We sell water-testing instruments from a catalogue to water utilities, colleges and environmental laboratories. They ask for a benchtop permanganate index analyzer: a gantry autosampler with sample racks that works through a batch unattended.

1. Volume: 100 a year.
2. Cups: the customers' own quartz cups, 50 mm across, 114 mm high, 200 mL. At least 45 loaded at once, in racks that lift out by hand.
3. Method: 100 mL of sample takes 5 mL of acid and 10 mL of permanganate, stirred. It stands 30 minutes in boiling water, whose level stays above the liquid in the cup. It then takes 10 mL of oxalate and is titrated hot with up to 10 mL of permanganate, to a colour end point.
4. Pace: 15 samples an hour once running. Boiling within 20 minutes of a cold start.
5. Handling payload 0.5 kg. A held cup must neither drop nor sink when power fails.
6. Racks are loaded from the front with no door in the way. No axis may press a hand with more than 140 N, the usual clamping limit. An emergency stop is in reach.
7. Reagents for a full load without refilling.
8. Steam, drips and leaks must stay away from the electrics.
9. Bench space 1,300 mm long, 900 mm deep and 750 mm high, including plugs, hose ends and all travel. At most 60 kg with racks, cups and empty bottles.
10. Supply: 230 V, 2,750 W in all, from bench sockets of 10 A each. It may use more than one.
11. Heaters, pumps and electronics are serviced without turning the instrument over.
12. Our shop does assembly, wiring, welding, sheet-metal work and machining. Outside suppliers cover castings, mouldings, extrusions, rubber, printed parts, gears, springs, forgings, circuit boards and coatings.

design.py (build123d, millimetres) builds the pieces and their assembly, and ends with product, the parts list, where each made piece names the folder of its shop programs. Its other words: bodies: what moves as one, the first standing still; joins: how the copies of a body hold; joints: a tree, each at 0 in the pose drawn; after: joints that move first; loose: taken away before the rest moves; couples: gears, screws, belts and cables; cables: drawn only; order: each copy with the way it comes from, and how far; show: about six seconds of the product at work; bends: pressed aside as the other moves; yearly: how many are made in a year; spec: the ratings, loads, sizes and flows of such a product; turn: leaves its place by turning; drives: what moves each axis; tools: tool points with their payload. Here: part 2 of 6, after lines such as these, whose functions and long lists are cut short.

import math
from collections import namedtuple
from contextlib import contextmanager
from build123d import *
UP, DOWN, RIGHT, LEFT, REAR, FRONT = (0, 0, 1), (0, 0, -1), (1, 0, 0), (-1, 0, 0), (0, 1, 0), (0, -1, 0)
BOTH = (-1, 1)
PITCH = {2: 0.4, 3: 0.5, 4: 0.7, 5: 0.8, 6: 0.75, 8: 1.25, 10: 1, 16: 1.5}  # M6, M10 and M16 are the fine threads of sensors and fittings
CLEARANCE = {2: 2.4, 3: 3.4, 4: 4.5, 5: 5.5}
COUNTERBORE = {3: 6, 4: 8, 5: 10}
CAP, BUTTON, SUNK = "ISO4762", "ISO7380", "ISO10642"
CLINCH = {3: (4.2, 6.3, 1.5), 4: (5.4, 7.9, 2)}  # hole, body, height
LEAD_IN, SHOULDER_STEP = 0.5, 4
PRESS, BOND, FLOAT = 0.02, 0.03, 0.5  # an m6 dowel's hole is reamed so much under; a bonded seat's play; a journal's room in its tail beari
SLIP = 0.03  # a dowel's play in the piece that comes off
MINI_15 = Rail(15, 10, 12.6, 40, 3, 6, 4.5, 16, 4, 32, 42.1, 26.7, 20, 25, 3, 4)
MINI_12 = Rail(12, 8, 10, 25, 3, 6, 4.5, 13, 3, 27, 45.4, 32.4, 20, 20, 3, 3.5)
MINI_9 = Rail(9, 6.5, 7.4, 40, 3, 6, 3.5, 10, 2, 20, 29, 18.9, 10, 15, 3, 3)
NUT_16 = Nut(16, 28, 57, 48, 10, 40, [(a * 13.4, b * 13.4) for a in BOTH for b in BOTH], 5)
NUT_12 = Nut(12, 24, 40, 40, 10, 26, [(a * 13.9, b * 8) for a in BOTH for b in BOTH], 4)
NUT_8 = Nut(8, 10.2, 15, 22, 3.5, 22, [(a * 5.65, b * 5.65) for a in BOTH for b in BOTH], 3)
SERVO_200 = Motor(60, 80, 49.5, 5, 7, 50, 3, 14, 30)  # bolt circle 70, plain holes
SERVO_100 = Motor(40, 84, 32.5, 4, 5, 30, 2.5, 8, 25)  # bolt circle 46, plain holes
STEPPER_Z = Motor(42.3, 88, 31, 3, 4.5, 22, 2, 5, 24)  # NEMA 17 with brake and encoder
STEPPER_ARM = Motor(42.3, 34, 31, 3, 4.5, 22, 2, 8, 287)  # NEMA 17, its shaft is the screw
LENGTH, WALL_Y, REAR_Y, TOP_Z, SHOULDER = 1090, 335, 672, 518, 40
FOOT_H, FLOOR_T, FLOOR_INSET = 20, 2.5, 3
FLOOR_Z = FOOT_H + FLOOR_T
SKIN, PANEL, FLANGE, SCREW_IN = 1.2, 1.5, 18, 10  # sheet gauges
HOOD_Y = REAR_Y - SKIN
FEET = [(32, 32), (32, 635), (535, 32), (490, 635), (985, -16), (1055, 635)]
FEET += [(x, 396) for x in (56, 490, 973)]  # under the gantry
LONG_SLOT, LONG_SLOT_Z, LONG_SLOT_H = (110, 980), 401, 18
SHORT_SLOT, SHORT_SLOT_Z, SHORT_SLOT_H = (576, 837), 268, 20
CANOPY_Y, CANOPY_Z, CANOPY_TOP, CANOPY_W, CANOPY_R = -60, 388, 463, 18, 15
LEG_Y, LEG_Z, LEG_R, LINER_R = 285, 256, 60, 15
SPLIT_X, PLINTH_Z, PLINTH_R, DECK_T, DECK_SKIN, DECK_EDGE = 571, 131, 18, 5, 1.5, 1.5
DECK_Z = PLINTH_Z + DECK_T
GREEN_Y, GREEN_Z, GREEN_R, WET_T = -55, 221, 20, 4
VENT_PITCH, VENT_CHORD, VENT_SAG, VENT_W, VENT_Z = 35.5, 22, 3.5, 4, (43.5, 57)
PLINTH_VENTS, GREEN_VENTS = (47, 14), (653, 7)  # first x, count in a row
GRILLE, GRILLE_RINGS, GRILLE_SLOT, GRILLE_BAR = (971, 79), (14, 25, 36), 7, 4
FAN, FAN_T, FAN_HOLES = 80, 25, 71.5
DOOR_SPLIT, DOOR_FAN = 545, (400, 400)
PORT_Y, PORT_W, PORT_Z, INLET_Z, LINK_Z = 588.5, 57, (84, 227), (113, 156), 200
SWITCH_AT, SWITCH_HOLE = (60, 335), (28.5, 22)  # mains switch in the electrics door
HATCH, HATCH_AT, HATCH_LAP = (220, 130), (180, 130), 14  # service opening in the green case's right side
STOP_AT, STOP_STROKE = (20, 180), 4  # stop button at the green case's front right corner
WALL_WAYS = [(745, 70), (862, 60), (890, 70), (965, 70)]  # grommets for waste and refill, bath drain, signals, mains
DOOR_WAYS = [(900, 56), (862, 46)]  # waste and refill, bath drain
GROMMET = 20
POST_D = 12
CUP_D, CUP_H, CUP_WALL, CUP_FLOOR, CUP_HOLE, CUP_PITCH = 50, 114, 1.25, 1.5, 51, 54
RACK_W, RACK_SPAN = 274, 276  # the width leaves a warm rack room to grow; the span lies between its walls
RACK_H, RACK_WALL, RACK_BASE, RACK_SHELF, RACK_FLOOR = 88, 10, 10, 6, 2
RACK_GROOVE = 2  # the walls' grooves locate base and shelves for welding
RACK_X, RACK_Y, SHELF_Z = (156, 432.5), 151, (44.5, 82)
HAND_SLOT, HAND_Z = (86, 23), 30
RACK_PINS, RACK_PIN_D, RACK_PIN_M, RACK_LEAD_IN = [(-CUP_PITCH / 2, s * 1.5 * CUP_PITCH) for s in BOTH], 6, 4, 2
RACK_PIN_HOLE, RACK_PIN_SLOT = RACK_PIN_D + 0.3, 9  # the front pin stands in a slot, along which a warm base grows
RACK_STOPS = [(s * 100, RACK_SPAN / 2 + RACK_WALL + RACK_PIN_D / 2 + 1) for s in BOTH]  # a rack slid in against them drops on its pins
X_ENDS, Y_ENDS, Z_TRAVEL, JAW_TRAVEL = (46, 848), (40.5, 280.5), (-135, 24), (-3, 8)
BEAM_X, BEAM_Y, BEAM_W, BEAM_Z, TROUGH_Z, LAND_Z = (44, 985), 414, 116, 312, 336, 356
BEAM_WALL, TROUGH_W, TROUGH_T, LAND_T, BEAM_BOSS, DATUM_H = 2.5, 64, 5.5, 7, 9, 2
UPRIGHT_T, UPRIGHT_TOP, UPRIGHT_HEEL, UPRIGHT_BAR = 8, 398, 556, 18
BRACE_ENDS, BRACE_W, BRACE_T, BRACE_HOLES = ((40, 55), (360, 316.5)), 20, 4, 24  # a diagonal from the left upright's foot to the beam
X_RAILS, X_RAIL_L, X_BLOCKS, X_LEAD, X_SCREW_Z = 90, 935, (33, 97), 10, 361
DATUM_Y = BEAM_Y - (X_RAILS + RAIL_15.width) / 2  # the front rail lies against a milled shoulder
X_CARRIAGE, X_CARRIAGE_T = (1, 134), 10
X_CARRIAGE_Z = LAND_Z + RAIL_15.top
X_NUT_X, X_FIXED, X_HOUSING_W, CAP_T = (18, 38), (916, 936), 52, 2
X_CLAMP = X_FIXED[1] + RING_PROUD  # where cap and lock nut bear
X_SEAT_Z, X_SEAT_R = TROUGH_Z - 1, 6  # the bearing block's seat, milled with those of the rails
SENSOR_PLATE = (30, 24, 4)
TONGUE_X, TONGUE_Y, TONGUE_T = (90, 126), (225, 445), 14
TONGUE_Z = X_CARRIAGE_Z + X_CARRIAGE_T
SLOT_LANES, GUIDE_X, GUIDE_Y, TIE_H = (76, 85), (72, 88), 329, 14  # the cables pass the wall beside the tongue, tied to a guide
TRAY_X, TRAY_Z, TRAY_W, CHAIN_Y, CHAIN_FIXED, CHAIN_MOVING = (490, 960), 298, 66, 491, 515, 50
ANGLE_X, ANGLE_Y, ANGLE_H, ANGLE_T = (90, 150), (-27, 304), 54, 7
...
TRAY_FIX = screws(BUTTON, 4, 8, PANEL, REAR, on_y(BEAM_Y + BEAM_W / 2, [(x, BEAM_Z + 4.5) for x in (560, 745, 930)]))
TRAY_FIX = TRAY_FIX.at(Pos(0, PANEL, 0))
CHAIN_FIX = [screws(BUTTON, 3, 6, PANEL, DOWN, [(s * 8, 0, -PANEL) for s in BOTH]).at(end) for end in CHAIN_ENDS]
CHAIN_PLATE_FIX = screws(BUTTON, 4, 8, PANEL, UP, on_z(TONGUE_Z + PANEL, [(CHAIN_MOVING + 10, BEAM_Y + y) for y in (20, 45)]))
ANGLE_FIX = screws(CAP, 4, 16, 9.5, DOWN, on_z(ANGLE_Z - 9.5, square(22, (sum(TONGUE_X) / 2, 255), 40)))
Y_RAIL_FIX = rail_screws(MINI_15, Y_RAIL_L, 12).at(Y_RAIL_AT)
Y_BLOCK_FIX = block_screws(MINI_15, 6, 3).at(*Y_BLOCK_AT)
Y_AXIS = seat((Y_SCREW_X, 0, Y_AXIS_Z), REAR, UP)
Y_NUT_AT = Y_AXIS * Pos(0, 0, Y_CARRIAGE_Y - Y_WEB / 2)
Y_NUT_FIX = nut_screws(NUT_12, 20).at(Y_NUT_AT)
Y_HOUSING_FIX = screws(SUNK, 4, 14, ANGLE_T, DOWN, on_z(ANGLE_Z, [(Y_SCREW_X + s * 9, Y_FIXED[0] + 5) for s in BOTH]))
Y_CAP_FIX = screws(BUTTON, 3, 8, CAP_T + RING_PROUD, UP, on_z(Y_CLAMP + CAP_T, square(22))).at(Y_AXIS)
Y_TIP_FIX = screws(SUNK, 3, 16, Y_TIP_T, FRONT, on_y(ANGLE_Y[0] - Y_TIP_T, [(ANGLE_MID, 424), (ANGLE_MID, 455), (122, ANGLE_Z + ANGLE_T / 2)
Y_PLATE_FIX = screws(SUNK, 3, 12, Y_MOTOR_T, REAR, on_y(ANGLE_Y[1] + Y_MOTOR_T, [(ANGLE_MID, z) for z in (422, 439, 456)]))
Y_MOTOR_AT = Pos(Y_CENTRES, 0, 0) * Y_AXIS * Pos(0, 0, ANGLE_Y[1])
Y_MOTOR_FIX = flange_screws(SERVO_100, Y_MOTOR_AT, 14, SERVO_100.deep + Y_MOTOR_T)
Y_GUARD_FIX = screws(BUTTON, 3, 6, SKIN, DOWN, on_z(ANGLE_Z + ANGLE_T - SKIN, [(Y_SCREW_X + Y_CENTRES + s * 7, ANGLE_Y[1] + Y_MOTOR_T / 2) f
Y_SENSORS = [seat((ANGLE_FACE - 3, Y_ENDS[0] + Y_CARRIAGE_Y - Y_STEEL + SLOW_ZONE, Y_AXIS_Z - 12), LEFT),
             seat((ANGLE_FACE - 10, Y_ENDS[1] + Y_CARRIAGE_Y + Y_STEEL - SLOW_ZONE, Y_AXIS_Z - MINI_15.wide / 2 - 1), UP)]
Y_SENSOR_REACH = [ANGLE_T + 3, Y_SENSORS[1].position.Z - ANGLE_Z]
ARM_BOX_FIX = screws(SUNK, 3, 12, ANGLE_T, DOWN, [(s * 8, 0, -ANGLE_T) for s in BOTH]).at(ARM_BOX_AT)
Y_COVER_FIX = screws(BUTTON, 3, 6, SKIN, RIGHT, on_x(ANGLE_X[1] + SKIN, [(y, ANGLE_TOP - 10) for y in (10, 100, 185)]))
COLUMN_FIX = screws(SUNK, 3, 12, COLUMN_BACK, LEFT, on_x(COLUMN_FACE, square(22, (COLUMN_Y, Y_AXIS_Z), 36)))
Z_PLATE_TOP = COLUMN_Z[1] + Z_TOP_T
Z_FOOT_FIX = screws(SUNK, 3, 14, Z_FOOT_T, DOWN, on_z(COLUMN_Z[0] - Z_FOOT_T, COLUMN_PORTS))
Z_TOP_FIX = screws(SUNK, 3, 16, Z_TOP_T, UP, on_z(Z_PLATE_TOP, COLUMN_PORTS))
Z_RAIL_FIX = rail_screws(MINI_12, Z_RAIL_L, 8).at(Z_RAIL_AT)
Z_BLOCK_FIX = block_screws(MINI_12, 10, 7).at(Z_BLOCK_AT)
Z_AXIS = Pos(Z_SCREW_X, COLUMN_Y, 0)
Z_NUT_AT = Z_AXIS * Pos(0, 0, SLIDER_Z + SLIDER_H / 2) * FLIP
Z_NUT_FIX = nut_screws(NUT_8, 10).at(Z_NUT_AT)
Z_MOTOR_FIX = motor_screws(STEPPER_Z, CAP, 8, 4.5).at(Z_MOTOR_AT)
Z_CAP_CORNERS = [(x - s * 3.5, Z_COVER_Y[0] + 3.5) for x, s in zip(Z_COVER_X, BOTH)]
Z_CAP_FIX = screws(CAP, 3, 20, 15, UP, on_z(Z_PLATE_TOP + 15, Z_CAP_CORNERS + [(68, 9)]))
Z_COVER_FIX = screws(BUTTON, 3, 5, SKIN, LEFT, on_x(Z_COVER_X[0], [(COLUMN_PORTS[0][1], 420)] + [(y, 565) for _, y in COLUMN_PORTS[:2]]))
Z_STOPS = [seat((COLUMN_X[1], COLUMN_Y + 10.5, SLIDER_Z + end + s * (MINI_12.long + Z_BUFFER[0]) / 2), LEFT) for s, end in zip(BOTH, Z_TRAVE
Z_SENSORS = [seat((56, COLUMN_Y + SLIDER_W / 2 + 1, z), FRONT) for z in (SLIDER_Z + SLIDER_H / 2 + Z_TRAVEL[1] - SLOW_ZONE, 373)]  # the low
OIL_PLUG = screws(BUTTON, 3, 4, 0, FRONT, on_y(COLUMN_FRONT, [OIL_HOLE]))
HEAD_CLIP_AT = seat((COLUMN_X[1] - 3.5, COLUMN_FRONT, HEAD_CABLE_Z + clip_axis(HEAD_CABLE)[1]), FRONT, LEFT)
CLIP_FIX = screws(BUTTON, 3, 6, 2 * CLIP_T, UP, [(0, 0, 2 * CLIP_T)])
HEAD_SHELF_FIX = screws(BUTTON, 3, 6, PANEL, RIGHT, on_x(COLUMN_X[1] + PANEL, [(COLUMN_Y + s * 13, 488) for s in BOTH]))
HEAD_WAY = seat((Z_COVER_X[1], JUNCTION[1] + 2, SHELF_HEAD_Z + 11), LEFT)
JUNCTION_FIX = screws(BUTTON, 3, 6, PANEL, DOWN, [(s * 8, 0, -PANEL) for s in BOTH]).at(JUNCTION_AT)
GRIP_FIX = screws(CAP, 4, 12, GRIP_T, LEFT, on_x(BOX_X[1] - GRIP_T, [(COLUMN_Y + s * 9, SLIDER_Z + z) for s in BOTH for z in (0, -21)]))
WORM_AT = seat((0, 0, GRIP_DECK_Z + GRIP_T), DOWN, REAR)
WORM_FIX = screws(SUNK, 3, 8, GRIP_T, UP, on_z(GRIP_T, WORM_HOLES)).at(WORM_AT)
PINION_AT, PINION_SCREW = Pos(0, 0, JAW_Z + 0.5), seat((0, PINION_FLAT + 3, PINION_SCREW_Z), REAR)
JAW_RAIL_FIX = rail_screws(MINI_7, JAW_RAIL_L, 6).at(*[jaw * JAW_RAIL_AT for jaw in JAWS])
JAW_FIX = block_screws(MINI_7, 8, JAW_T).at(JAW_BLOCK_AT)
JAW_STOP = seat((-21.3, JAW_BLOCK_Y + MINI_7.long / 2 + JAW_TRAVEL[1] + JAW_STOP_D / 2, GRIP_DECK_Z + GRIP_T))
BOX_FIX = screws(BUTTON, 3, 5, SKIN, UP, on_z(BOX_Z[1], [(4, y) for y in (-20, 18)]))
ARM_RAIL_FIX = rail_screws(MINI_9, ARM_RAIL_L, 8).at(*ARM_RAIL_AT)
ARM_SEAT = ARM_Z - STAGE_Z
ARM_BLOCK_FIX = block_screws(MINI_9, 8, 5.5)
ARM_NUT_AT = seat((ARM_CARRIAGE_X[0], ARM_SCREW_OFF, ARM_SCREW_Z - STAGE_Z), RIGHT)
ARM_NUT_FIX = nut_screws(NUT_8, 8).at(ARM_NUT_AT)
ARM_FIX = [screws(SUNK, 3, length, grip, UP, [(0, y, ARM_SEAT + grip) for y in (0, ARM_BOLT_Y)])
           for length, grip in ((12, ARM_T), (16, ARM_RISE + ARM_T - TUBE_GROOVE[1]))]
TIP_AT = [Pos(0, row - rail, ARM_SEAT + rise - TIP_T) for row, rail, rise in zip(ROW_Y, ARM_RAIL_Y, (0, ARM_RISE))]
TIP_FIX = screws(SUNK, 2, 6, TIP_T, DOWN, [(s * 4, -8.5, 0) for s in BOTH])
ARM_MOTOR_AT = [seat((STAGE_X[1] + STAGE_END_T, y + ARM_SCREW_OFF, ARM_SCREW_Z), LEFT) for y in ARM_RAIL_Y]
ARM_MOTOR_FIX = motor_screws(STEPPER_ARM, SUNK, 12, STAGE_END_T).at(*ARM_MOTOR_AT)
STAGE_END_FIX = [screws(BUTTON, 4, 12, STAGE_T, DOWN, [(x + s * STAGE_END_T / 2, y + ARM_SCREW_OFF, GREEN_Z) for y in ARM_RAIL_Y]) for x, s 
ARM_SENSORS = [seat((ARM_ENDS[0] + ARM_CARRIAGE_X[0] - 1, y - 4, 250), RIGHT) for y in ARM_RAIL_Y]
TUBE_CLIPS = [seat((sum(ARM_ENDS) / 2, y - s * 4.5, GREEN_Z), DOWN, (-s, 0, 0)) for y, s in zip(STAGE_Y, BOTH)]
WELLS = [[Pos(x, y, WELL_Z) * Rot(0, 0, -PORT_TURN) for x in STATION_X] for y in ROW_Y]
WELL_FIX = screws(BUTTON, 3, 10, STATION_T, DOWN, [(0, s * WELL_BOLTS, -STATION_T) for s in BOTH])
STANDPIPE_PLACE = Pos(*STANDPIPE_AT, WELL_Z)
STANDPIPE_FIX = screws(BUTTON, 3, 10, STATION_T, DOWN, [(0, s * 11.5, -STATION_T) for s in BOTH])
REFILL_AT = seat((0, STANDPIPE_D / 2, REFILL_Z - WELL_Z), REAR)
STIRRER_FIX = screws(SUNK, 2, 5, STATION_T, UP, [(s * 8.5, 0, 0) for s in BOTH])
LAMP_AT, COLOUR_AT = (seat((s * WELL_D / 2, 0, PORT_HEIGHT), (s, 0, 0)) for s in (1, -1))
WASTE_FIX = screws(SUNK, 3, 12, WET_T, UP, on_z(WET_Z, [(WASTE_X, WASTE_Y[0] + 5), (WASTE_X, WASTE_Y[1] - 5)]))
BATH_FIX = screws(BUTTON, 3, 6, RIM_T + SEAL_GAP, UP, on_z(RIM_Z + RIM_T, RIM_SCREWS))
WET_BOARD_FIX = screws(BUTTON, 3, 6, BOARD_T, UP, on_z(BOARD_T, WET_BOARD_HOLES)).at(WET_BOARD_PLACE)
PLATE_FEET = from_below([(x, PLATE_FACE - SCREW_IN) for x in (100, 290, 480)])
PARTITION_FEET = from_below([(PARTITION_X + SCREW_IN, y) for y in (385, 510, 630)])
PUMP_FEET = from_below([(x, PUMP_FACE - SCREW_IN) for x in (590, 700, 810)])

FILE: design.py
# ================================================================ enclosure
def make_floor():
    i = FLOOR_INSET
    with BuildPart() as floor:
        extrude(outline(Plane.XY.offset(FOOT_H), [(i, i), (SPLIT_X + i, i), (SPLIT_X + i, GREEN_Y + i), (LENGTH - i, GREEN_Y + i),
                                                 (LENGTH - i, REAR_Y - i), (i, REAR_Y - i)], 17), amount=FLOOR_T, dir=UP)
        cut(windows(Plane.XY.offset(FOOT_H), [(165, 175), (423, 180)], 215, 240, 20), FLOOR_T, UP)  # cooling air comes in under the racks
        bore([seat(p) for p in on_z(FLOOR_Z, FEET)], 8.5, FLOOR_T)
        earth_hole("Floor")
        clear(HOOD_FIX, WALL_FIX, PLINTH_FIX, GREEN_FIX, PLATE_FEET, PARTITION_FEET, PUMP_FEET, *POST_FEET, *UPRIGHT_FEET)
    return floor.part


def make_hood():
    with BuildPart() as hood:
        extrude(strip(face_y(WALL_Y), [(LENGTH, FLOOR_Z), (LENGTH, TOP_Z), (0, TOP_Z), (0, FLOOR_Z)], SHOULDER, SKIN), amount=HOOD_Y - WALL_Y, dir=REAR)
        for x, inward in ((0, RIGHT), (LENGTH, LEFT)):
            flange((x, WALL_Y + 21, FLOOR_Z), (x, HOOD_Y - 21, FLOOR_Z), DOWN, inward)
            flange((x, HOOD_Y, FLOOR_Z + 22), (x, HOOD_Y, TOP_Z - SHOULDER - 5), REAR, inward)
        flange((SHOULDER + 5, HOOD_Y, TOP_Z), (LENGTH - SHOULDER - 5, HOOD_Y, TOP_Z), REAR, DOWN)
        cut(windows(Plane.YZ, [(PORT_Y, sum(PORT_Z) / 2)], PORT_W - 8, PORT_Z[1] - PORT_Z[0] - 24, 2), SKIN, RIGHT)
        block((LENGTH - SKIN, LENGTH), (NICHE_Y[0] - SKIN - 0.5, NICHE_Y[1] + SKIN + 0.5), (NICHE_Z[0] - 0.5, NICHE_Z[1] + 0.5), Mode.SUBTRACT)
        bore([s * Pos(0, 0, HOOD_Y - WALL_Y - SKIN) for fix in (*CANOPY_FIX, CASE_FIX) for s in fix.seats], 9, SKIN)  # the driver's way to the screws in the wall
        earth_hole("Hood")
        clinched(SKIN, HOOD_FIX, PORT_FIX, *DOOR_EDGES, *NICHE_FIX)
    return hood.part


def housing_section(y, inset, x0, x1):
    """The housing's outline with its two shoulders, between x0 and x1."""
    with BuildSketch(face_y(y)) as section:
        Polygon((inset, FLOOR_Z), (LENGTH - inset, FLOOR_Z), (LENGTH - inset, TOP_Z - inset), (inset, TOP_Z - inset), align=None)
        fillet(section.vertices().group_by(Axis.Y)[-1], SHOULDER - inset)
        Polygon((x0, 0), (x1, 0), (x1, 2 * TOP_Z), (x0, 2 * TOP_Z), align=None, mode=Mode.INTERSECT)
    return section.sketch


def make_wall():
    plane = face_y(WALL_Y)
    with BuildPart() as wall:
        extrude(housing_section(WALL_Y, SKIN, 0, LENGTH), amount=SKIN, dir=REAR)
        for (x0, x1), z, h in ((LONG_SLOT, LONG_SLOT_Z, LONG_SLOT_H), (SHORT_SLOT, SHORT_SLOT_Z, SHORT_SLOT_H)):
            cut(windows(plane, [((x0 + x1) / 2, z)], x1 - x0, h, h / 2), SKIN, REAR)
        cut(windows(plane, [(90 + 20 * k, 80) for k in range(20)], 5, 70, 2.5), SKIN, REAR)  # air from the plinth to the electrics
        flange((24, WALL_Y, FLOOR_Z), (LENGTH - 24, WALL_Y, FLOOR_Z), DOWN, REAR)
        bore([seat(p, FRONT) for p in on_y(WALL_Y, WALL_WAYS)], GROMMET, SKIN)
        clear(*CANOPY_FIX, CASE_FIX)
        bore(WET_BOARD_FIX.below(BOARD_T + STANDOFF - SKIN), CLINCH[3][0], SKIN)
        clinched(SKIN, WALL_FIX)
    return wall.part


def grille(y, middle):
    with BuildSketch(face_y(y)) as rings:
        with Locations(middle):
            for r in reversed(GRILLE_RINGS):
                Circle(r)
                Circle(r - GRILLE_SLOT, mode=Mode.SUBTRACT)
            Rectangle(FAN, GRILLE_BAR, mode=Mode.SUBTRACT)
            Rectangle(GRILLE_BAR, FAN, mode=Mode.SUBTRACT)
    return rings.sketch


def door(side, x0, x1):
    extrude(housing_section(HOOD_Y, 0, x0, x1), amount=SKIN, dir=REAR)
    flange((x0 + 45, REAR_Y, FLOOR_Z), (x1 - 45, REAR_Y, FLOOR_Z), DOWN, FRONT)
    cut(windows(face_y(HOOD_Y), [(x0 + 120 + 16 * k, 400) for k in range(10)], 5, 70, 2.5), SKIN, REAR)
    clear(DOOR_EDGES[side], DOOR_MIDDLES[side])


def make_electrics_door():
    with BuildPart() as panel:
        door(0, 0, DOOR_SPLIT - 0.5)
        cut(grille(HOOD_Y, DOOR_FAN), SKIN, REAR)
        bore([stud * FLIP for stud in FAN_STUDS[1]], 4, SKIN)
        cut(windows(face_y(HOOD_Y), [SWITCH_AT], *SWITCH_HOLE, 0.3), SKIN, REAR)  # 31 x 25 rocker switch
        earth_hole("Electrics door")
    return panel.part


def make_pump_door():
    with BuildPart() as panel:
        door(1, DOOR_SPLIT + 0.5, LENGTH)
        bore([seat(p, REAR) for p in on_y(REAR_Y, DOOR_WAYS)], GROMMET, SKIN)
        earth_hole("Pump door")
    return panel.part


def canopy_opening(radius):
    with BuildSketch(Plane.YZ) as opening:
        Polygon((2 * CANOPY_Y, 0), (LEG_Y, 0), (LEG_Y, CANOPY_Z), (2 * CANOPY_Y, CANOPY_Z), align=None)
        fillet(opening.vertices().group_by(Axis.X)[-1].sort_by(Axis.Y)[-1], radius)
    return opening.sketch


def canopy_path(inset):
    return [(inset, WALL_Y), (inset, CANOPY_Y + inset), (LENGTH - inset, CANOPY_Y + inset), (LENGTH - inset, WALL_Y)]


def make_canopy_fascia():
    reach = CANOPY_W - SKIN
    with BuildPart() as fascia:
        extrude(strip(Plane.XY.offset(LEG_Z), canopy_path(0), CANOPY_R, SKIN), amount=CANOPY_TOP - SKIN - LEG_Z, dir=UP)
        cut(canopy_opening(LEG_R), LENGTH, RIGHT)
        flange((20, CANOPY_Y, CANOPY_Z), (LENGTH - 20, CANOPY_Y, CANOPY_Z), DOWN, REAR, reach)
        for x, inward in ((0, RIGHT), (LENGTH, LEFT)):
            flange((x, WALL_Y, LEG_Z), (x, WALL_Y, CANOPY_TOP - SKIN), REAR, inward, reach)
            flange((x, LEG_Y, LEG_Z), (x, LEG_Y, CANOPY_Z - LEG_R - 2), FRONT, inward, reach)
        clinched(SKIN, *CANOPY_FIX)
    return fascia.part


def make_canopy_liner():
    with BuildPart() as liner:
        extrude(strip(Plane.XY.offset(LEG_Z), canopy_path(CANOPY_W - SKIN), 2 * SKIN, SKIN), amount=CANOPY_TOP - SKIN - LEG_Z, dir=UP)
        cut(canopy_opening(LINER_R), LENGTH, RIGHT)
    return liner.part


def make_canopy_cap():
    with BuildPart() as cap:
        with BuildSketch(Plane.XY.offset(CANOPY_TOP - SKIN)) as top:
            Polygon(*canopy_path(0), *reversed(canopy_path(CANOPY_W)), align=None)
            fillet(top.vertices().group_by(Axis.Y)[0], CANOPY_R)
            fillet(top.vertices().filter_by(lambda v: v.Y == CANOPY_Y + CANOPY_W), SKIN)
        extrude(amount=SKIN)
    return cap.part


def vents(y, first, count):
    """Two rows of curved slots: the lower bowed down, the upper bowed up and half a pitch on."""
    with BuildSketch(face_y(y)) as rows:
        for row, s in enumerate(BOTH):
            with BuildLine(mode=Mode.PRIVATE) as bow:
                ThreePointArc((-VENT_CHORD / 2, -s * VENT_SAG / 2), (0, s * VENT_SAG / 2), (VENT_CHORD / 2, -s * VENT_SAG / 2))
            with Locations(*[(first + (k + row / 2) * VENT_PITCH, VENT_Z[row]) for k in range(count)]):
                SlotArc(bow.edge(), VENT_W)
    return rows.sketch


def make_plinth():
    with BuildPart() as plinth:
        extrude(strip(Plane.XY.offset(FLOOR_Z), [(0, WALL_Y), (0, 0), (SPLIT_X, 0)], PLINTH_R, SKIN), amount=PLINTH_Z - FLOOR_Z, dir=UP)
        for z, out in ((FLOOR_Z, DOWN), (PLINTH_Z, UP)):
            flange((0, PLINTH_R + 4, z), (0, WALL_Y, z), out, RIGHT)
            flange((PLINTH_R + 4, 0, z), (SPLIT_X, 0, z), out, REAR)
        cut(vents(0, *PLINTH_VENTS), SKIN, REAR)
        clinched(SKIN, PLINTH_FIX, DECK_FIX)
    return plinth.part


def make_rack_deck():
    with BuildPart() as deck:
        with BuildSketch(Plane.XY.offset(PLINTH_Z)) as plan:
            Rectangle(SPLIT_X, WALL_Y, align=Align.MIN)
            fillet(plan.vertices().group_by(Axis.X)[0].sort_by(Axis.Y)[0], PLINTH_R)
        extrude(amount=DECK_T)
        chamfer(deck.edges().group_by(Axis.Z)[-1], DECK_EDGE)
        for xs in ((22, 121), (137, 286), (302, 397), (414, 545)):  # pockets that save weight
            for ys in ((22, 158), (172, 295)):
                cut(area(PLINTH_Z, (*xs, *ys), 12), DECK_T - DECK_SKIN, UP)
        clear(DECK_FIX, DECK_POST_FIX)
        bore([seat((x + u, RACK_Y + v, DECK_Z)) for x in RACK_X for u, v in RACK_PINS], RACK_PIN_M, DECK_T)
        bore([seat((x + u, RACK_Y + v, DECK_Z)) for x in RACK_X for u, v in RACK_STOPS], RACK_PIN_D - PRESS, DECK_T, 0.3)
    return deck.part


def make_green_case():
    near = GREEN_Y + GREEN_R + 4
    with BuildPart() as case:
        extrude(strip(Plane.XY.offset(FLOOR_Z), [(SPLIT_X, WALL_Y), (SPLIT_X, GREEN_Y), (LENGTH, GREEN_Y), (LENGTH, WALL_Y)], GREEN_R, SKIN),
                amount=GREEN_Z - FLOOR_Z, dir=UP)
        for z, out, left_end in ((FLOOR_Z, DOWN, WALL_Y), (GREEN_Z, UP, WASTE_Y[0] - 3)):
            flange((SPLIT_X, near, z), (SPLIT_X, left_end, z), out, RIGHT)
            flange((SPLIT_X + GREEN_R + 4, GREEN_Y, z), (LENGTH - GREEN_R - 4, GREEN_Y, z), out, REAR)
            flange((LENGTH, near, z), (LENGTH, WALL_Y, z), out, LEFT)
        flange((LENGTH, WALL_Y, FLOOR_Z + 22), (LENGTH, WALL_Y, GREEN_Z - 22), REAR, LEFT)
        cut(windows(Plane.YZ.offset(LENGTH), [HATCH_AT], *HATCH, 10), SKIN, LEFT)
        bore([seat((LENGTH, *STOP_AT), RIGHT)], 22.5, SKIN)
        cut(vents(GREEN_Y, *GREEN_VENTS), SKIN, REAR)
        cut(grille(GREEN_Y, GRILLE), SKIN, REAR)
        bore([stud * FLIP for stud in FAN_STUDS[0]], 4, SKIN)
        earth_hole("Green case")
        clinched(SKIN, GREEN_FIX, WET_FIX, HATCH_FIX, CASE_FIX)
    return case.part


def make_service_hatch():  # behind it are the cut-out's reset, the heaters' nuts and the wet module's plugs
    with BuildPart() as hatch:
        extrude(windows(Plane.YZ.offset(LENGTH), [HATCH_AT], *[side + 2 * HATCH_LAP for side in HATCH], 6), amount=SKIN, dir=RIGHT)
        clear(HATCH_FIX)
    return hatch.part


def make_wet_deck():
    with BuildPart() as deck:
        with BuildSketch(Plane.XY.offset(GREEN_Z)) as plan:
            Polygon((SPLIT_X, GREEN_Y), (LENGTH, GREEN_Y), (LENGTH, WALL_Y), (SPLIT_X, WALL_Y), align=None)
            fillet(plan.vertices().group_by(Axis.Y)[0], GREEN_R)
            with Locations(*[(x, y) for x in STATION_X for y in ROW_Y]):  # openings
                Circle(CUP_HOLE / 2 + 0.5, mode=Mode.SUBTRACT)
            with Locations(STANDPIPE_AT):
                Circle(STANDPIPE_VENT / 2, mode=Mode.SUBTRACT)
            with Locations((WASTE_X, sum(WASTE_Y) / 2)):
                RectangleRounded(WASTE_W - 10, WASTE_Y[1] - WASTE_Y[0] - 26, 4, mode=Mode.SUBTRACT)
        extrude(amount=WET_T)
        cut(area(GREEN_Z, BATH_OPENING, 2), WET_T, UP)
        clear(WET_FIX, WET_POST_FIX, WASTE_FIX)
        tapped(BATH_FIX, through=WET_T)
    return deck.part


def post(top, foot=FLOOR_Z):
    with BuildPart() as bar:
        Cylinder(POST_D / 2, top - foot, align=LOW)
        tapped(screws(BUTTON, 4, 10, 0, DOWN, [(0, 0, 0)]), screws(BUTTON, 4, 10, 0, UP, [(0, 0, top - foot)]))
    return bar.part


def make_deck_post():
    return post(PLINTH_Z)


def make_tall_post():
    return post(GREEN_Z)


def make_station_post():
    return post(STATION_Z, FLOOR_Z + SKIN)


def make_connector_panel():
    plane = Plane.YZ.offset(-PANEL)
    with BuildPart() as panel:
        extrude(windows(plane, [(PORT_Y, sum(PORT_Z) / 2)], PORT_W, PORT_Z[1] - PORT_Z[0], 2), amount=PANEL, dir=RIGHT)
        cut(windows(plane, [(PORT_Y, z) for z in INLET_Z], 27.5, 32, 2), PANEL, RIGHT)  # IEC 60320 C14 with fuse
        bore([seat((-PANEL, PORT_Y, LINK_Z), LEFT)], 16.2, PANEL)  # GX16 socket
        earth_hole("Connector panel")
        clear(PORT_FIX)
        clinched(PANEL, INLET_FIX)
    return panel.part


# ================================================================ racks
def make_rack_base():
    with BuildPart() as base:
        Box(RACK_W, RACK_SPAN + 2 * RACK_GROOVE, RACK_BASE, align=LOW)
        with Locations((0, 0, RACK_FLOOR)):
            with GridLocations(CUP_PITCH, CUP_PITCH, 5, 5):
                Cylinder(CUP_HOLE / 2, RACK_BASE, align=LOW, mode=Mode.SUBTRACT)
        with BuildSketch():
            with Locations(RACK_PINS[0]):
                SlotOverall(RACK_PIN_SLOT, RACK_PIN_HOLE, rotation=90)
        extrude(amount=RACK_BASE, mode=Mode.SUBTRACT)
        chamfer(base.edges(Select.LAST).group_by(Axis.Z)[0], RACK_LEAD_IN)
        bore([seat((*RACK_PINS[1], 0), DOWN)], RACK_PIN_HOLE, RACK_BASE, RACK_LEAD_IN)
    return base.part


def make_rack_shelf():
    with BuildPart() as shelf:
        with BuildSketch():
            Rectangle(RACK_W, RACK_SPAN + 2 * RACK_GROOVE)
            with GridLocations(CUP_PITCH, CUP_PITCH, 5, 5):
                Circle(CUP_HOLE / 2, mode=Mode.SUBTRACT)
        extrude(amount=RACK_SHELF)
    return shelf.part


def make_rack_wall():
    with BuildPart() as wall:
        with BuildSketch():
            Rectangle(RACK_W, RACK_H, align=(Align.CENTER, Align.MIN))
            with Locations((0, HAND_Z)):
                SlotOverall(*HAND_SLOT, mode=Mode.SUBTRACT)
        extrude(amount=RACK_WALL)
        for low, high in [(0, RACK_BASE)] + [(z, z + RACK_SHELF) for z in SHELF_Z]:
            block((-RACK_W, RACK_W), (low, high), (RACK_WALL - RACK_GROOVE, RACK_WALL), Mode.SUBTRACT)
    return wall.part

# ================================================================ X stage
def beam_section():
    """Outline and void of the extruded beam, about its middle in y."""
    w, t, b, trough = BEAM_W / 2, BEAM_WALL, BEAM_BOSS, TROUGH_W / 2
    outer = [(w, BEAM_Z), (w, LAND_Z), (trough, LAND_Z), (trough, TROUGH_Z)]
    void = [(w - b, BEAM_Z + t), (w - b, BEAM_Z + b), (w - t, BEAM_Z + b), (w - t, LAND_Z - b), (w - b, LAND_Z - b), (w - b, LAND_Z - LAND_T),
            (trough + t, LAND_Z - LAND_T), (trough + t, TROUGH_Z - TROUGH_T)]
    outer, void = (half + [(-y, z) for y, z in reversed(half)] for half in (outer, void))
    outer[-2:-1] = [(DATUM_Y - BEAM_Y, LAND_Z), (DATUM_Y - BEAM_Y, LAND_Z + DATUM_H), (-w, LAND_Z + DATUM_H)]
    return outer, void


def make_x_beam():
    plane = Plane(origin=(BEAM_X[0], BEAM_Y, 0), x_dir=REAR, z_dir=RIGHT)
    outer, void = beam_section()
    with BuildPart() as beam:
        extrude(outline(plane, outer), amount=BEAM_X[1] - BEAM_X[0], dir=RIGHT)
        cut(outline(plane, void), BEAM_X[1] - BEAM_X[0], RIGHT)
        cut(area(X_SEAT_Z, X_SEAT, X_SEAT_R), TROUGH_Z - X_SEAT_Z, UP)
        tapped(X_RAIL_FIX, through=LAND_T)
        tapped(X_HOUSING_FIX, through=TROUGH_T)
        tapped(TRAY_FIX, BRACE_FIX[1], through=BEAM_BOSS)
        tapped(*BEAM_FIX)
        bore(BEAM_DOWELS[0] + BEAM_DOWELS[1], 3 - PRESS, 9)
    return beam.part


def upright(side):
    y0, y1, bar, knee = BEAM_Y - BEAM_W / 2, BEAM_Y + BEAM_W / 2, UPRIGHT_BAR, BEAM_Z - 10
    plane = Plane.YZ.offset(UPRIGHT_X[side])
    extrude(outline(plane, [(y0, FLOOR_Z), (UPRIGHT_HEEL, FLOOR_Z), (UPRIGHT_HEEL, FLOOR_Z + bar), (y1, knee), (y1, UPRIGHT_TOP), (y0, UPRIGHT_TOP)], 3),
            amount=UPRIGHT_T, dir=RIGHT)
    cut(outline(plane, [(y0 + bar, FLOOR_Z + bar), (UPRIGHT_HEEL - bar, FLOOR_Z + bar), (y1 - bar, knee), (y0 + bar, knee)], 10), UPRIGHT_T, RIGHT)
    clear(BEAM_FIX[side])
    tapped(UPRIGHT_FEET[side], SENSOR_PLATE_FIX.at(SENSOR_PLATES[side]))
    bore([dowel * FLIP for dowel in BEAM_DOWELS[side]], 3 + SLIP, UPRIGHT_T)


def make_left_upright():
    with BuildPart() as plate:
        upright(0)
        bearing_seat([X_AXIS * Pos(0, 0, BEAM_X[0])], "6900", UPRIGHT_T)
        tapped(BRACE_FIX[0])
    return plate.part


def make_gantry_brace():
    """With the beam and the left upright it makes a triangle, which takes the X drive's thrust to the floor."""
    plane, (foot, knee) = face_y(BEAM_Y - BEAM_W / 2), map(Vector, BRACE_ENDS)
    with BuildPart() as brace:
        with BuildSketch(plane):
            with Locations((foot + knee) / 2):
                SlotCenterToCenter((knee - foot).length, BRACE_W, rotation=(knee - foot).get_angle(Vector(RIGHT)))
            for end, turn in ((foot, 90), (knee, 0)):
                with Locations(end):
                    SlotCenterToCenter(BRACE_HOLES, BRACE_W + 2, rotation=turn)
        extrude(amount=BRACE_T, dir=FRONT)
        clear(*BRACE_FIX)
    return brace.part


def make_sensor_plate():
    long, wide, t = SENSOR_PLATE
    with BuildPart() as plate:
        extrude(area(0, (-UPRIGHT_T, long - UPRIGHT_T, -wide / 2, wide / 2), 2), amount=t, dir=UP)
        bore([X_SENSOR_AT], 6, X_SENSOR_REACH)
        clear(SENSOR_PLATE_FIX)
    return plate.part


def make_right_upright():
    with BuildPart() as plate:
        upright(1)
        bore([X_MOTOR_AT * FLIP], SERVO_200.pilot, UPRIGHT_T, LEAD_IN)  # pilot of a 60 mm servo
        tapped(X_MOTOR_FIX, through=UPRIGHT_T)
    return plate.part


def make_x_bearing_block():
    with BuildPart() as housing:
        block(X_FIXED, [BEAM_Y + s * X_HOUSING_W / 2 for s in BOTH], (X_SEAT_Z, X_HOUSING_TOP))
        bearing_seat([X_AXIS * Pos(0, 0, X_FIXED[1])], "6001", X_FIXED[1] - X_FIXED[0], 2)
        clear(X_HOUSING_FIX, rise=X_HOUSING_TOP - X_SEAT_Z - X_HOUSING_FIX.grip)
        tapped(X_CAP_FIX)
    return housing.part


def bearing_cap(axis, start, side, hole, fix):
    with BuildPart() as cap:
        with BuildSketch(Plane(axis * Pos(0, 0, start))):
            RectangleRounded(side, side, 3)
            Circle(hole / 2, mode=Mode.SUBTRACT)
        extrude(amount=CAP_T)
        clear(fix)
    return cap.part


def make_x_bearing_cap():
    return bearing_cap(X_AXIS, X_CLAMP, 36, 23, X_CAP_FIX)


def make_x_nut_bracket():
    with BuildPart() as bracket:
        block(X_NUT_X, [BEAM_Y + s * X_HOUSING_W / 2 for s in BOTH], (TROUGH_Z + 3, X_CARRIAGE_Z))
        bore([X_NUT_AT * FLIP], NUT_16.body + 0.1, X_NUT_X[1] - X_NUT_X[0], LEAD_IN)
        tapped(X_NUT_FIX, X_BRACKET_FIX)
    return bracket.part


def make_x_carriage():
    with BuildPart() as carriage:
        extrude(windows(Plane.XY.offset(X_CARRIAGE_Z), [(sum(X_CARRIAGE) / 2, BEAM_Y)], X_CARRIAGE[1] - X_CARRIAGE[0], X_RAILS + 38, 4), amount=X_CARRIAGE_T, dir=UP)
        cut(windows(Plane.XY.offset(X_CARRIAGE_Z), [(65, BEAM_Y - 5)], 46, 36, 8), X_CARRIAGE_T, UP)
        for fix in (X_BLOCK_FIX, X_BRACKET_FIX):
            clear(fix, rise=X_CARRIAGE_T - fix.grip)
        tapped(TONGUE_FIX, CHAIN_PLATE_FIX, through=X_CARRIAGE_T)
        bore(TONGUE_DOWELS, 4 - PRESS, X_CARRIAGE_T)
    return carriage.part


def make_tongue():
    with BuildPart() as tongue:
        extrude(windows(Plane.XY.offset(TONGUE_Z), [(sum(TONGUE_X) / 2, sum(TONGUE_Y) / 2)], TONGUE_X[1] - TONGUE_X[0], TONGUE_Y[1] - TONGUE_Y[0], 3),
                amount=TONGUE_T, dir=UP)
        for fix in (TONGUE_FIX, ANGLE_FIX):
            clear(fix, rise=TONGUE_T - fix.grip)
        bore([dowel * FLIP for dowel in TONGUE_DOWELS], 4 + SLIP, TONGUE_T)
        bore(ANGLE_DOWELS, 4 + SLIP, TONGUE_T)
    return tongue.part


def make_chain_tray():
    y = BEAM_Y + BEAM_W / 2
    with BuildPart() as tray:
        block(TRAY_X, (y, y + TRAY_W), (TRAY_Z, TRAY_Z + PANEL))
        flange((TRAY_X[0], y, TRAY_Z), (TRAY_X[1], y, TRAY_Z), FRONT, UP, 27, PANEL)
        clear(TRAY_FIX, CHAIN_FIX[0])
    return tray.part


def make_chain_plate():
    x0, (x1, x2) = CHAIN_MOVING - 16, GUIDE_X
    with BuildPart() as plate:
        extrude(outline(Plane.XY.offset(TONGUE_Z), [(x0, 505), (x0, 425), (x1, 395), (x1, GUIDE_Y), (x2, GUIDE_Y), (x2, 505)], 4), amount=PANEL, dir=UP)
        clear(CHAIN_PLATE_FIX, CHAIN_FIX[1])
    return plate.part


# ================================================================ Y arm
def angle_section():
    (x0, x1), z = ANGLE_X, ANGLE_Z
    return [(x0, z), (x1, z), (x1, ANGLE_TOP - 1), (x1 - 1, ANGLE_TOP), (ANGLE_FACE, ANGLE_TOP), (ANGLE_FACE, z + ANGLE_T), (x0, z + ANGLE_T)]


def make_y_arm():
    with BuildPart() as arm:
        extrude(outline(face_y(ANGLE_Y[0]), angle_section()), amount=ANGLE_Y[1] - ANGLE_Y[0], dir=REAR)
        tapped(Y_RAIL_FIX, ANGLE_FIX, Y_COVER_FIX, through=ANGLE_T)
        tapped(Y_TIP_FIX, Y_PLATE_FIX)
        clear(Y_HOUSING_FIX, ARM_BOX_FIX)
        bore([dowel * FLIP for dowel in ANGLE_DOWELS], 4 - PRESS, ANGLE_T)
        for sensor, reach in zip(Y_SENSORS, Y_SENSOR_REACH):
            bore([sensor], 6, reach)
    return arm.part


def make_y_bearing_block():
    with BuildPart() as housing:
        block([Y_SCREW_X + s * Y_HOUSING_W / 2 for s in BOTH], Y_FIXED, (ANGLE_Z + ANGLE_T, Y_AXIS_Z + Y_HOUSING_W / 2 + 1))
        bearing_seat([Y_AXIS * Pos(0, 0, Y_FIXED[1])], "6900", Y_FIXED[1] - Y_FIXED[0], 2)
        tapped(Y_CAP_FIX, Y_HOUSING_FIX)
    return housing.part


def make_y_bearing_cap():
    return bearing_cap(Y_AXIS, Y_CLAMP, Y_HOUSING_W, 18, Y_CAP_FIX)


def make_y_tip_plate():
    with BuildPart() as plate:
        block((ANGLE_X[0], ANGLE_X[1] + 2), (ANGLE_Y[0] - Y_TIP_T, ANGLE_Y[0]), (ANGLE_Z - 3, ANGLE_TOP))
        bearing_seat([Y_AXIS * Pos(0, 0, ANGLE_Y[0])], "608", Y_TIP_T)
        clear(Y_TIP_FIX)
    return plate.part


def make_y_motor_plate():
    plane, middle = face_y(ANGLE_Y[1]), (Y_SCREW_X + Y_CENTRES, Y_AXIS_Z)
    with BuildPart() as plate:
        block((128, Y_SCREW_X + Y_CENTRES + 22), (ANGLE_Y[1], ANGLE_Y[1] + Y_MOTOR_T), (ANGLE_Z + ANGLE_T, ANGLE_TOP))
        cut(belt_slots(plane, [middle], SERVO_100.pilot + 0.1, LEFT), Y_MOTOR_T, REAR)  # pilot of a 40 mm servo
        cut(belt_slots(plane, square(SERVO_100.holes, middle), CLEARANCE[SERVO_100.m], LEFT), Y_MOTOR_T, REAR)
        clear(Y_PLATE_FIX)
        tapped(Y_GUARD_FIX)
    return plate.part


def make_y_nut_plate():
    """It slides with the motor, whose screws are set from the front."""
    with BuildPart() as plate:
        with BuildSketch(Plane(Y_MOTOR_AT * Pos(0, 0, Y_MOTOR_T))):
            RectangleRounded(SERVO_100.side + 1, SERVO_100.side + 1, 3)
            Circle(SERVO_100.pilot / 2, mode=Mode.SUBTRACT)
        extrude(amount=NUT_PLATE_T)
        tapped(Y_MOTOR_FIX, through=NUT_PLATE_T)
    return plate.part


def make_y_belt_guard():
    """The floor of the belt's box stays on the arm, so that the cover lifts straight off."""
    x0, x1, x2, y0, y1 = ANGLE_X[0], ANGLE_X[1] + 10, Y_SCREW_X + Y_CENTRES + 22, ANGLE_Y[1] - 3, ANGLE_Y[1] + 1
    with BuildPart() as guard:
        extrude(outline(Plane.XY.offset(ANGLE_Z + ANGLE_T), [(x0, y1), (x1, y1), (x1, y0), (x2, y0), (x2, Y_GUARD_Y), (x0, Y_GUARD_Y)], 1.5), amount=SKIN, dir=DOWN)
        clear(Y_GUARD_FIX)
    return guard.part


def make_y_cover():
    x0, x1, x2, top = ANGLE_X[0], ANGLE_X[1] + SKIN, Y_SCREW_X + Y_CENTRES + 22, ANGLE_TOP + SKIN
    y0 = ANGLE_Y[0] - Y_TIP_T
    with BuildPart() as cover:
        extrude(outline(Plane.XY.offset(ANGLE_TOP), [(x0, y0), (x1, y0), (x1, 290), (x2, 290), (x2, Y_GUARD_Y), (x0, Y_GUARD_Y)]), amount=SKIN, dir=UP)
        flange((x1, ANGLE_Y[0] + 3, top), (x1, 200, top), RIGHT, DOWN, 20)
        near, far = Y_PULLEY_Y + 2, Y_GUARD_Y - 4  # a box round the belt
        flange((x0 + 4, Y_GUARD_Y, top), (x2 - 4, Y_GUARD_Y, top), REAR, DOWN, Y_GUARD_H)
        for x, out in ((x0, LEFT), (x2, RIGHT)):
            flange((x, near, top), (x, far, top), out, DOWN, Y_GUARD_H)
            block((x - 4, x + 4), (far, Y_GUARD_Y), (ANGLE_TOP, top), Mode.SUBTRACT)
        clear(Y_COVER_FIX)
    return cover.part


def make_y_carriage():
    x0, x3, c, half, web = COLUMN_X[1], ANGLE_FACE - MINI_15.top, Y_CARRIAGE_Y, Y_CARRIAGE_L / 2, Y_WEB / 2
    x1, x2, y1 = x0 + Y_PLATE, x3 - Y_PLATE, COLUMN_Y + COLUMN_W / 2 + 1
    with BuildPart() as carriage:
        with BuildSketch(Plane.XY.offset(Y_AXIS_Z - Y_CARRIAGE_H / 2)):
            Polygon((x0, c - web), (x2, c - web), (x2, c - half), (x3, c - half), (x3, c + half), (x2, c + half), (x2, c + web), (x1, c + web),
                    (x1, y1), (x0, y1), align=None)
        extrude(amount=Y_CARRIAGE_H)
        bore([Y_NUT_AT * FLIP], NUT_12.body + 0.1, Y_WEB, LEAD_IN)
        clear(Y_BLOCK_FIX, rise=x3 - x0)  # the counterbores run on through the column's flange, for the driver
        tapped(Y_NUT_FIX, through=Y_WEB)
        tapped(COLUMN_FIX)
    return carriage.part


# ================================================================ Z column
def column_section():
    (x0, x1), w, (flute, deep) = COLUMN_X, COLUMN_W / 2, FLUTE
    grooves = [p for x in (x0 + 12, x0 + 24) for p in ((x, w), (x + deep, w - deep), (x + flute - deep, w - deep), (x + flute, w))]
    half = [(COLUMN_FACE, w - COLUMN_SIDE), (x0 + COLUMN_LIP, w - COLUMN_SIDE), (x0 + COLUMN_LIP, w - COLUMN_LIP), (x0, w - COLUMN_LIP), (x0, w), *grooves, (x1, w)]
    return [(x, COLUMN_Y + y) for x, y in half] + [(x, COLUMN_Y - y) for x, y in reversed(half)]


def make_z_column():
    with BuildPart() as column:
        extrude(outline(Plane.XY.offset(COLUMN_Z[0]), column_section()), amount=COLUMN_Z[1] - COLUMN_Z[0], dir=UP)
        tapped(Z_RAIL_FIX, HEAD_SHELF_FIX, through=COLUMN_BACK)
        tapped(OIL_PLUG, through=COLUMN_SIDE)
        tapped(Z_FOOT_FIX, Z_TOP_FIX, Z_COVER_FIX, CLIP_FIX.at(HEAD_CLIP_AT))
        clear(COLUMN_FIX)
        bore([stop * FLIP for stop in Z_STOPS], Z_STOP_D - PRESS, COLUMN_BACK)
        bore(Z_SENSORS, 6, 10)
    return column.part


def make_z_foot_plate():
    with BuildPart() as plate:
        extrude(windows(Plane.XY.offset(COLUMN_Z[0]), [(sum(COLUMN_X) / 2, COLUMN_Y)], COLUMN_X[1] - COLUMN_X[0] + 2, COLUMN_W + 2, 2), amount=Z_FOOT_T, dir=DOWN)
        bearing_seat([Z_AXIS * Pos(0, 0, COLUMN_Z[0])], "625", Z_FOOT_T)
        clear(Z_FOOT_FIX)
    return plate.part


def z_top_plan(z, inset, radius):
    return windows(Plane.XY.offset(z), [(sum(Z_COVER_X) / 2, sum(Z_COVER_Y) / 2)], Z_COVER_X[1] - Z_COVER_X[0] - 2 * inset, Z_COVER_Y[1] - Z_COVER_Y[0] - 2 * inset, radius)


def make_z_top_plate():
    plane, middle = Plane.XY.offset(Z_PLATE_TOP), (Z_MOTOR_X, Z_MOTOR_Y)
    with BuildPart() as plate:
        extrude(z_top_plan(COLUMN_Z[1], 0, 2 * SKIN), amount=Z_TOP_T, dir=UP)
        bearing_seat([Z_AXIS * Pos(0, 0, COLUMN_Z[1]) * FLIP], "625", Z_TOP_T)
        cut(belt_slots(plane, [middle], STEPPER_Z.pilot + 0.1, REAR), Z_TOP_T, DOWN)  # NEMA 17 pilot
        for d, depth in ((CLEARANCE[3], Z_TOP_T), (COUNTERBORE[3], Z_TOP_T - Z_MOTOR_FIX.grip)):
            cut(belt_slots(plane, square(STEPPER_Z.holes, middle), d, REAR), depth, DOWN)
        clear(Z_TOP_FIX)
        tapped(Z_CAP_FIX, through=Z_TOP_T)
    return plate.part


def make_z_cap():
    with BuildPart() as cap:
        extrude(z_top_plan(Z_PLATE_TOP, 0, 5), amount=Z_CAP_H, dir=UP)
        chamfer(cap.edges().group_by(Axis.Z)[-1], 1.5)
        cut(z_top_plan(Z_PLATE_TOP, Z_CAP_WALL, 3), Z_CAP_H - Z_CAP_WALL, UP)
        boss(Z_CAP_FIX.below(Z_CAP_FIX.grip), 11, Z_CAP_H - Z_CAP_WALL)
        extrude(z_top_plan(Z_PLATE_TOP, 0, 5), amount=Z_CAP_H, dir=UP, mode=Mode.INTERSECT)
        cut(windows(Plane.XY.offset(Z_PLATE_TOP + Z_CAP_H), [(x + s * 2, y - 2) for (x, y), s in zip(Z_CAP_CORNERS, BOTH)], 10.4, 10.4, 3), Z_CAP_H - Z_CAP_FIX.grip, DOWN)
        clear(Z_CAP_FIX, rise=Z_CAP_H - Z_CAP_FIX.grip)
    return cap.part


def make_z_cover():
    (x0, x1), (y0, y1), (x, z, w, h) = Z_COVER_X, Z_COVER_Y, Z_COVER_SLOT
    with BuildPart() as cover:
        extrude(strip(Plane.XY.offset(Z_COVER_Z), [(x0, y1), (x0, y0), (x1, y0), (x1, y0 + 42)], 2 * SKIN, SKIN), amount=COLUMN_Z[1] - Z_COVER_Z, dir=UP)
        block((x0, x0 + SKIN), (COLUMN_Y - SLIDER_W / 2 - 0.8, y1), (Z_COVER_Z, SLIDER_Z + SLIDER_H / 2 + Z_TRAVEL[1] + 5), Mode.SUBTRACT)  # the slider's way
        cut(windows(face_y(y0), [(x, z)], w, h, h / 2), SKIN, REAR)
        bore([HEAD_WAY * FLIP], GROMMET, SKIN)  # for the head's cables
        clear(Z_COVER_FIX)
    return cover.part


def make_z_slider():
    x0, x1 = BOX_X[1], COLUMN_FACE - MINI_12.top
    with BuildPart() as slider:
        block((x0, x1), [COLUMN_Y + s * SLIDER_W / 2 for s in BOTH], [SLIDER_Z + s * SLIDER_H / 2 for s in BOTH])
        bore([Z_NUT_AT * FLIP], NUT_8.body + 0.1, SLIDER_H, LEAD_IN)
        clear(Z_BLOCK_FIX, rise=x1 - x0 - Z_BLOCK_FIX.grip)
        tapped(Z_NUT_FIX, GRIP_FIX)
    return slider.part


def make_head_shelf():
    x0, (x, y, w, d, _) = COLUMN_X[1], JUNCTION
    y0, y1 = COLUMN_Y - 21, COLUMN_Y + 21
    with BuildPart() as shelf:
        extrude(outline(Plane.XY.offset(SHELF_HEAD_Z), [(x0, y0), (100, y0), (100, y - d / 2), (x + w / 2, y - d / 2), (x + w / 2, y0), (105, y1), (x0, y1)]), amount=PANEL, dir=UP)
        flange((x0, y0, SHELF_HEAD_Z), (x0, y1, SHELF_HEAD_Z), LEFT, UP, 29, PANEL)
        clear(HEAD_SHELF_FIX, JUNCTION_FIX)
    return shelf.part


# ================================================================ gripper
def make_gripper_frame():
    x, y0, y1, top = BOX_X[1], BOX_Y[0] + 3, BOX_Y[1] - 3, BOX_Z[1] - SKIN
    with BuildPart() as frame:
        block((x - GRIP_T, x), (y0, y1), (GRIP_DECK_Z, top))
        flange((x, y0, GRIP_DECK_Z), (x, y1, GRIP_DECK_Z), DOWN, LEFT, x + JAW_OUT, GRIP_T, GRIP_BEND)
        flange((x, y0, top), (x, y1, top), UP, LEFT, 44, GRIP_T, GRIP_BEND)
        cut(windows(Plane.YZ.offset(x), [(-43, 482)], 26, 76, 8), GRIP_T, LEFT)
        bore([WORM_AT * FLIP], 10.5, GRIP_T)
        bore([seat((*GLAND_AT, top))], GLAND_M, GRIP_T)  # M16 x 1.5 for the conduit's fitting
        bore([JAW_STOP], JAW_STOP_D - PRESS, GRIP_T)
        clear(GRIP_FIX, WORM_FIX)
        tapped(JAW_RAIL_FIX, BOX_FIX, through=GRIP_T)
    return frame.part


def make_gripper_cover():
    (x0, x1), (y0, y1), (z0, z1), r = BOX_X, BOX_Y, BOX_Z, 2 * SKIN
    with BuildPart() as cover:
        extrude(strip(Plane.XY.offset(z0), [(x1, y1), (x0, y1), (x0, y0), (x1, y0)], r, SKIN), amount=z1 - z0 - SKIN - 0.2, dir=UP)
        block((x0, x0 + r + SKIN), (y0, y1), (z1 - r - SKIN, z1), Mode.SUBTRACT)  # corner reliefs
        block((x0, x0 + SKIN), (y0 + r, y1 - r), (z1 - r - SKIN, z1 - r))
        flange((x0, y0 + r, z1), (x0, y1 - r, z1), UP, RIGHT, x1 - x0)
        block((x0 + r + SKIN, x1), (y0, y1), (z1 - SKIN, z1))
        bore([seat((*GLAND_AT, z1))], GLAND_M + 0.5, SKIN)
        clear(BOX_FIX)
    return cover.part


def jaw_blank():
    tip, y0, y1 = MODULE - PINION_R, FINGER_Y - JAW_BAR / 2, FINGER_Y + JAW_BAR / 2
    with BuildPart() as blank:
        with BuildSketch(Plane.XY.offset(JAW_Z)) as plan:
            Polygon((-JAW_OUT, -JAW_TAIL), (tip, -JAW_TAIL), (tip, y0), (JAW_OUT, y0), (JAW_OUT, y1), (-JAW_OUT, y1), align=None)
            fillet(plan.vertices().filter_by(lambda v: v.X == tip and v.Y == y0), JAW_R)
        extrude(amount=JAW_T)
        bore([seat((s * FINGER_X, FINGER_Y, JAW_Z), DOWN) for s in BOTH], FINGER_D - PRESS, JAW_T, 0.3)
        clear(JAW_FIX)
    return blank.part


def make_jaw():
    blank, slope = jaw_blank(), math.tan(math.radians(20))
    half = math.pi * MODULE / 4 + 0.015
    with BuildPart() as jaw:
        add(blank)
        with BuildSketch(Plane.XY.offset(JAW_Z)):  # rack teeth
            with Locations(*[(-PINION_R, k * math.pi * MODULE) for k in range(-RACK_GAPS, RACK_GAPS + 1)]):
                Polygon(*[(x, s * (half + x * slope)) for s, xs in ((-1, (-1.25 * MODULE, MODULE)), (1, (MODULE, -1.25 * MODULE))) for x in xs], align=None)
        extrude(amount=JAW_T, mode=Mode.SUBTRACT)
    return jaw.part


def make_pinion():
    base, root, tip = PINION_R * math.cos(math.radians(20)), PINION_R - 1.25 * MODULE, PINION_R + MODULE

    def half_tooth(r):
        roll = math.acos(min(base / r, 1))
        return (math.pi * MODULE / 4 - 0.015) / PINION_R + math.tan(math.radians(20)) - math.radians(20) - math.tan(roll) + roll

    flank = [(r, half_tooth(r)) for r in (root, base, PINION_R, PINION_R + MODULE / 2, tip)]
    tooth = [(r, -a) for r, a in flank] + flank[::-1]
    with BuildPart() as pinion:
        with BuildSketch():
            Polygon(*[(r * math.cos(a + turn), r * math.sin(a + turn)) for k in range(PINION_TEETH) for turn in [k * math.tau / PINION_TEETH] for r, a in tooth], align=None)
        extrude(amount=PINION_FACE)
        Cylinder(PINION_HUB / 2, PINION_L, align=LOW)
        bore([Pos(0, 0, PINION_L)], PINION_BORE, PINION_L)  # the gear motor's 6 mm shaft
        bore([PINION_SCREW], 3, PINION_FLAT + 3)  # the set screw bears on its flat
    return pinion.part

# ================================================================ reagent arms
def make_stage_shelf():
    with BuildPart() as shelf:
        block((STAGE_X[0] - STAGE_END_T, STAGE_X[1] + STAGE_END_T), STAGE_Y, (GREEN_Z, STAGE_Z))
        cut(windows(Plane.XY.offset(GREEN_Z), [(707, y + 24) for y in ARM_RAIL_Y], 190, 24, 8), STAGE_T, UP)
        clear(STAGE_POST_FIX, *STAGE_END_FIX)
        tapped(ARM_RAIL_FIX, CLIP_FIX.at(*TUBE_CLIPS), through=STAGE_T)
    return shelf.part


def make_stage_motor_plate():
    with BuildPart() as plate:
        block((STAGE_X[1], STAGE_X[1] + STAGE_END_T), STAGE_Y, (STAGE_Z, STAGE_Z + STAGE_END_H))
        bore([motor * FLIP for motor in ARM_MOTOR_AT], STEPPER_ARM.pilot, STAGE_END_T, LEAD_IN)  # NEMA 17 pilots
        clear(ARM_MOTOR_FIX)
        tapped(STAGE_END_FIX[1])
    return plate.part


def make_stage_tail_plate():
    with BuildPart() as plate:
        block((STAGE_X[0] - STAGE_END_T, STAGE_X[0]), STAGE_Y, (STAGE_Z, ARM_Z))
        bearing_seat([seat((STAGE_X[0], y + ARM_SCREW_OFF, ARM_SCREW_Z), RIGHT) for y in ARM_RAIL_Y], "625", STAGE_END_T)
        bore(ARM_SENSORS, 6, 16)
        tapped(STAGE_END_FIX[0])
    return plate.part


def make_arm_carriage():
    with BuildPart() as carriage:
        block(ARM_CARRIAGE_X, ARM_CARRIAGE_Y, (MINI_9.top, ARM_SEAT))
        bore([ARM_NUT_AT * FLIP], NUT_8.body + 0.1, ARM_CARRIAGE_X[1] - ARM_CARRIAGE_X[0], LEAD_IN)
        clear(ARM_BLOCK_FIX, rise=ARM_SEAT - MINI_9.top - ARM_BLOCK_FIX.grip)
        tapped(ARM_NUT_FIX, ARM_FIX[0])
    return carriage.part


def groove_corners(k):
    (wide, deep), top = TUBE_GROOVE, TIP_AT[k].position.Z + TIP_T + ARM_T
    return (-wide / 2, TIP_AT[k].position.Y - 4, top), (wide / 2, GROOVE_ENDS[k], top - deep)


def reagent_arm(k):
    """A flat arm with a groove for its tubes, which turn down through a window at the tip."""
    tip, z = TIP_AT[k].position.Y, TIP_AT[k].position.Z + TIP_T
    y0, y1, (wide, deep) = tip - TIP_L / 2, ARM_CARRIAGE_Y[1] + 1, TUBE_GROOVE
    start, end = (y for _, y, _ in groove_corners(k))
    extrude(windows(Plane.XY.offset(z), [(0, (y0 + y1) / 2)], ARM_W, y1 - y0, 2), amount=ARM_T, dir=UP)
    cut(windows(Plane.XY.offset(z + ARM_T), [(0, (start + end) / 2)], wide, end - start, GROOVE_R), deep, DOWN)
    cut(windows(Plane.XY.offset(z), [(0, tip + 2)], wide, 12, GROOVE_R), ARM_T, UP)
    clear(ARM_FIX[k])
    tapped(TIP_FIX.at(TIP_AT[k]), through=ARM_T)


def make_titration_arm():
    with BuildPart() as arm:
        reagent_arm(0)
        cut(windows(Plane.XY.offset(ARM_SEAT), [(0, -24)], TUBE_GROOVE[0], 14, GROOVE_R), ARM_T, UP)  # the tubes drop behind the wall
    return arm.part


def make_dosing_arm():
    with BuildPart() as arm:
        reagent_arm(1)
    return arm.part


def make_tip_block():
    with BuildPart() as tip:
        extrude(windows(Plane.XY, [(0, 0)], ARM_W, TIP_L, 2), amount=TIP_T, dir=UP)
        bore([seat(p) for p in on_z(TIP_T, OUTLETS)], TUBE, TIP_T)  # they grip the tubes
        clear(TIP_FIX)
    return tip.part


# ================================================================ wet module
def make_station_plate():
    wells = WELLS[0] + WELLS[1]
    with BuildPart() as plate:
        extrude(area(STATION_Z, STATION_PLATE, 5), amount=STATION_T, dir=UP)
        bore(wells, 6.2, STATION_T)
        bore([seat(p) for p in on_z(WELL_Z, LEAD_WAYS)], 8.4, STATION_T)
        bore([STANDPIPE_PLACE], BARB_M + 7, STATION_T)  # the barb seals on the standpipe itself
        clear(STATION_POST_FIX, STANDPIPE_FIX.at(STANDPIPE_PLACE), WELL_FIX.at(*wells), STIRRER_FIX.at(*wells))
    return plate.part


def well_section():
    r, bore_r, (recess, deep) = WELL_D / 2, CUP_HOLE / 2, WELL_RECESS
    return [(0, deep), (recess / 2, deep), (recess / 2, 0), (r, 0), (r, WELL_H), (bore_r + 1, WELL_H), (bore_r, WELL_H - 1), (bore_r, WELL_FLOOR), (0, WELL_FLOOR)]


def make_dosing_well():
    with BuildPart() as well:
        turned(*well_section())
        tapped(WELL_FIX)
    return well.part


def make_titration_well():
    with BuildPart() as well:
        turned(*well_section())
        tapped(WELL_FIX)
        bore([LAMP_AT], 5, 5)
        bore([COLOUR_AT], 8, 5)
    return well.part


def make_stirrer_hub():
    with BuildPart() as hub:
        Cylinder(HUB_D / 2, HUB_T, align=LOW)
        bore([Pos(0, 0, HUB_T)], HUB_BORE, HUB_T)  # pressed on the knurl of the motor's shaft
        bore([Pos(s * MAGNET_R, 0, HUB_T) for s in BOTH], MAGNET_D + 0.1, HUB_T)
    return hub.part


def make_standpipe():
    r, core, deep = STANDPIPE_D / 2, (BARB_M - PITCH[BARB_M]) / 2, BARB_THREAD + 1
    with BuildPart() as pipe:
        turned((BARB_M / 2, 0), (r, 0), (r, WELL_H), (STANDPIPE_BORE / 2, WELL_H), (STANDPIPE_BORE / 2, STANDPIPE_FLOOR), (core, STANDPIPE_FLOOR), (core, deep), (BARB_M / 2, deep))
        bore([REFILL_AT], 5, r - 2)
        tapped(STANDPIPE_FIX)
    return pipe.part
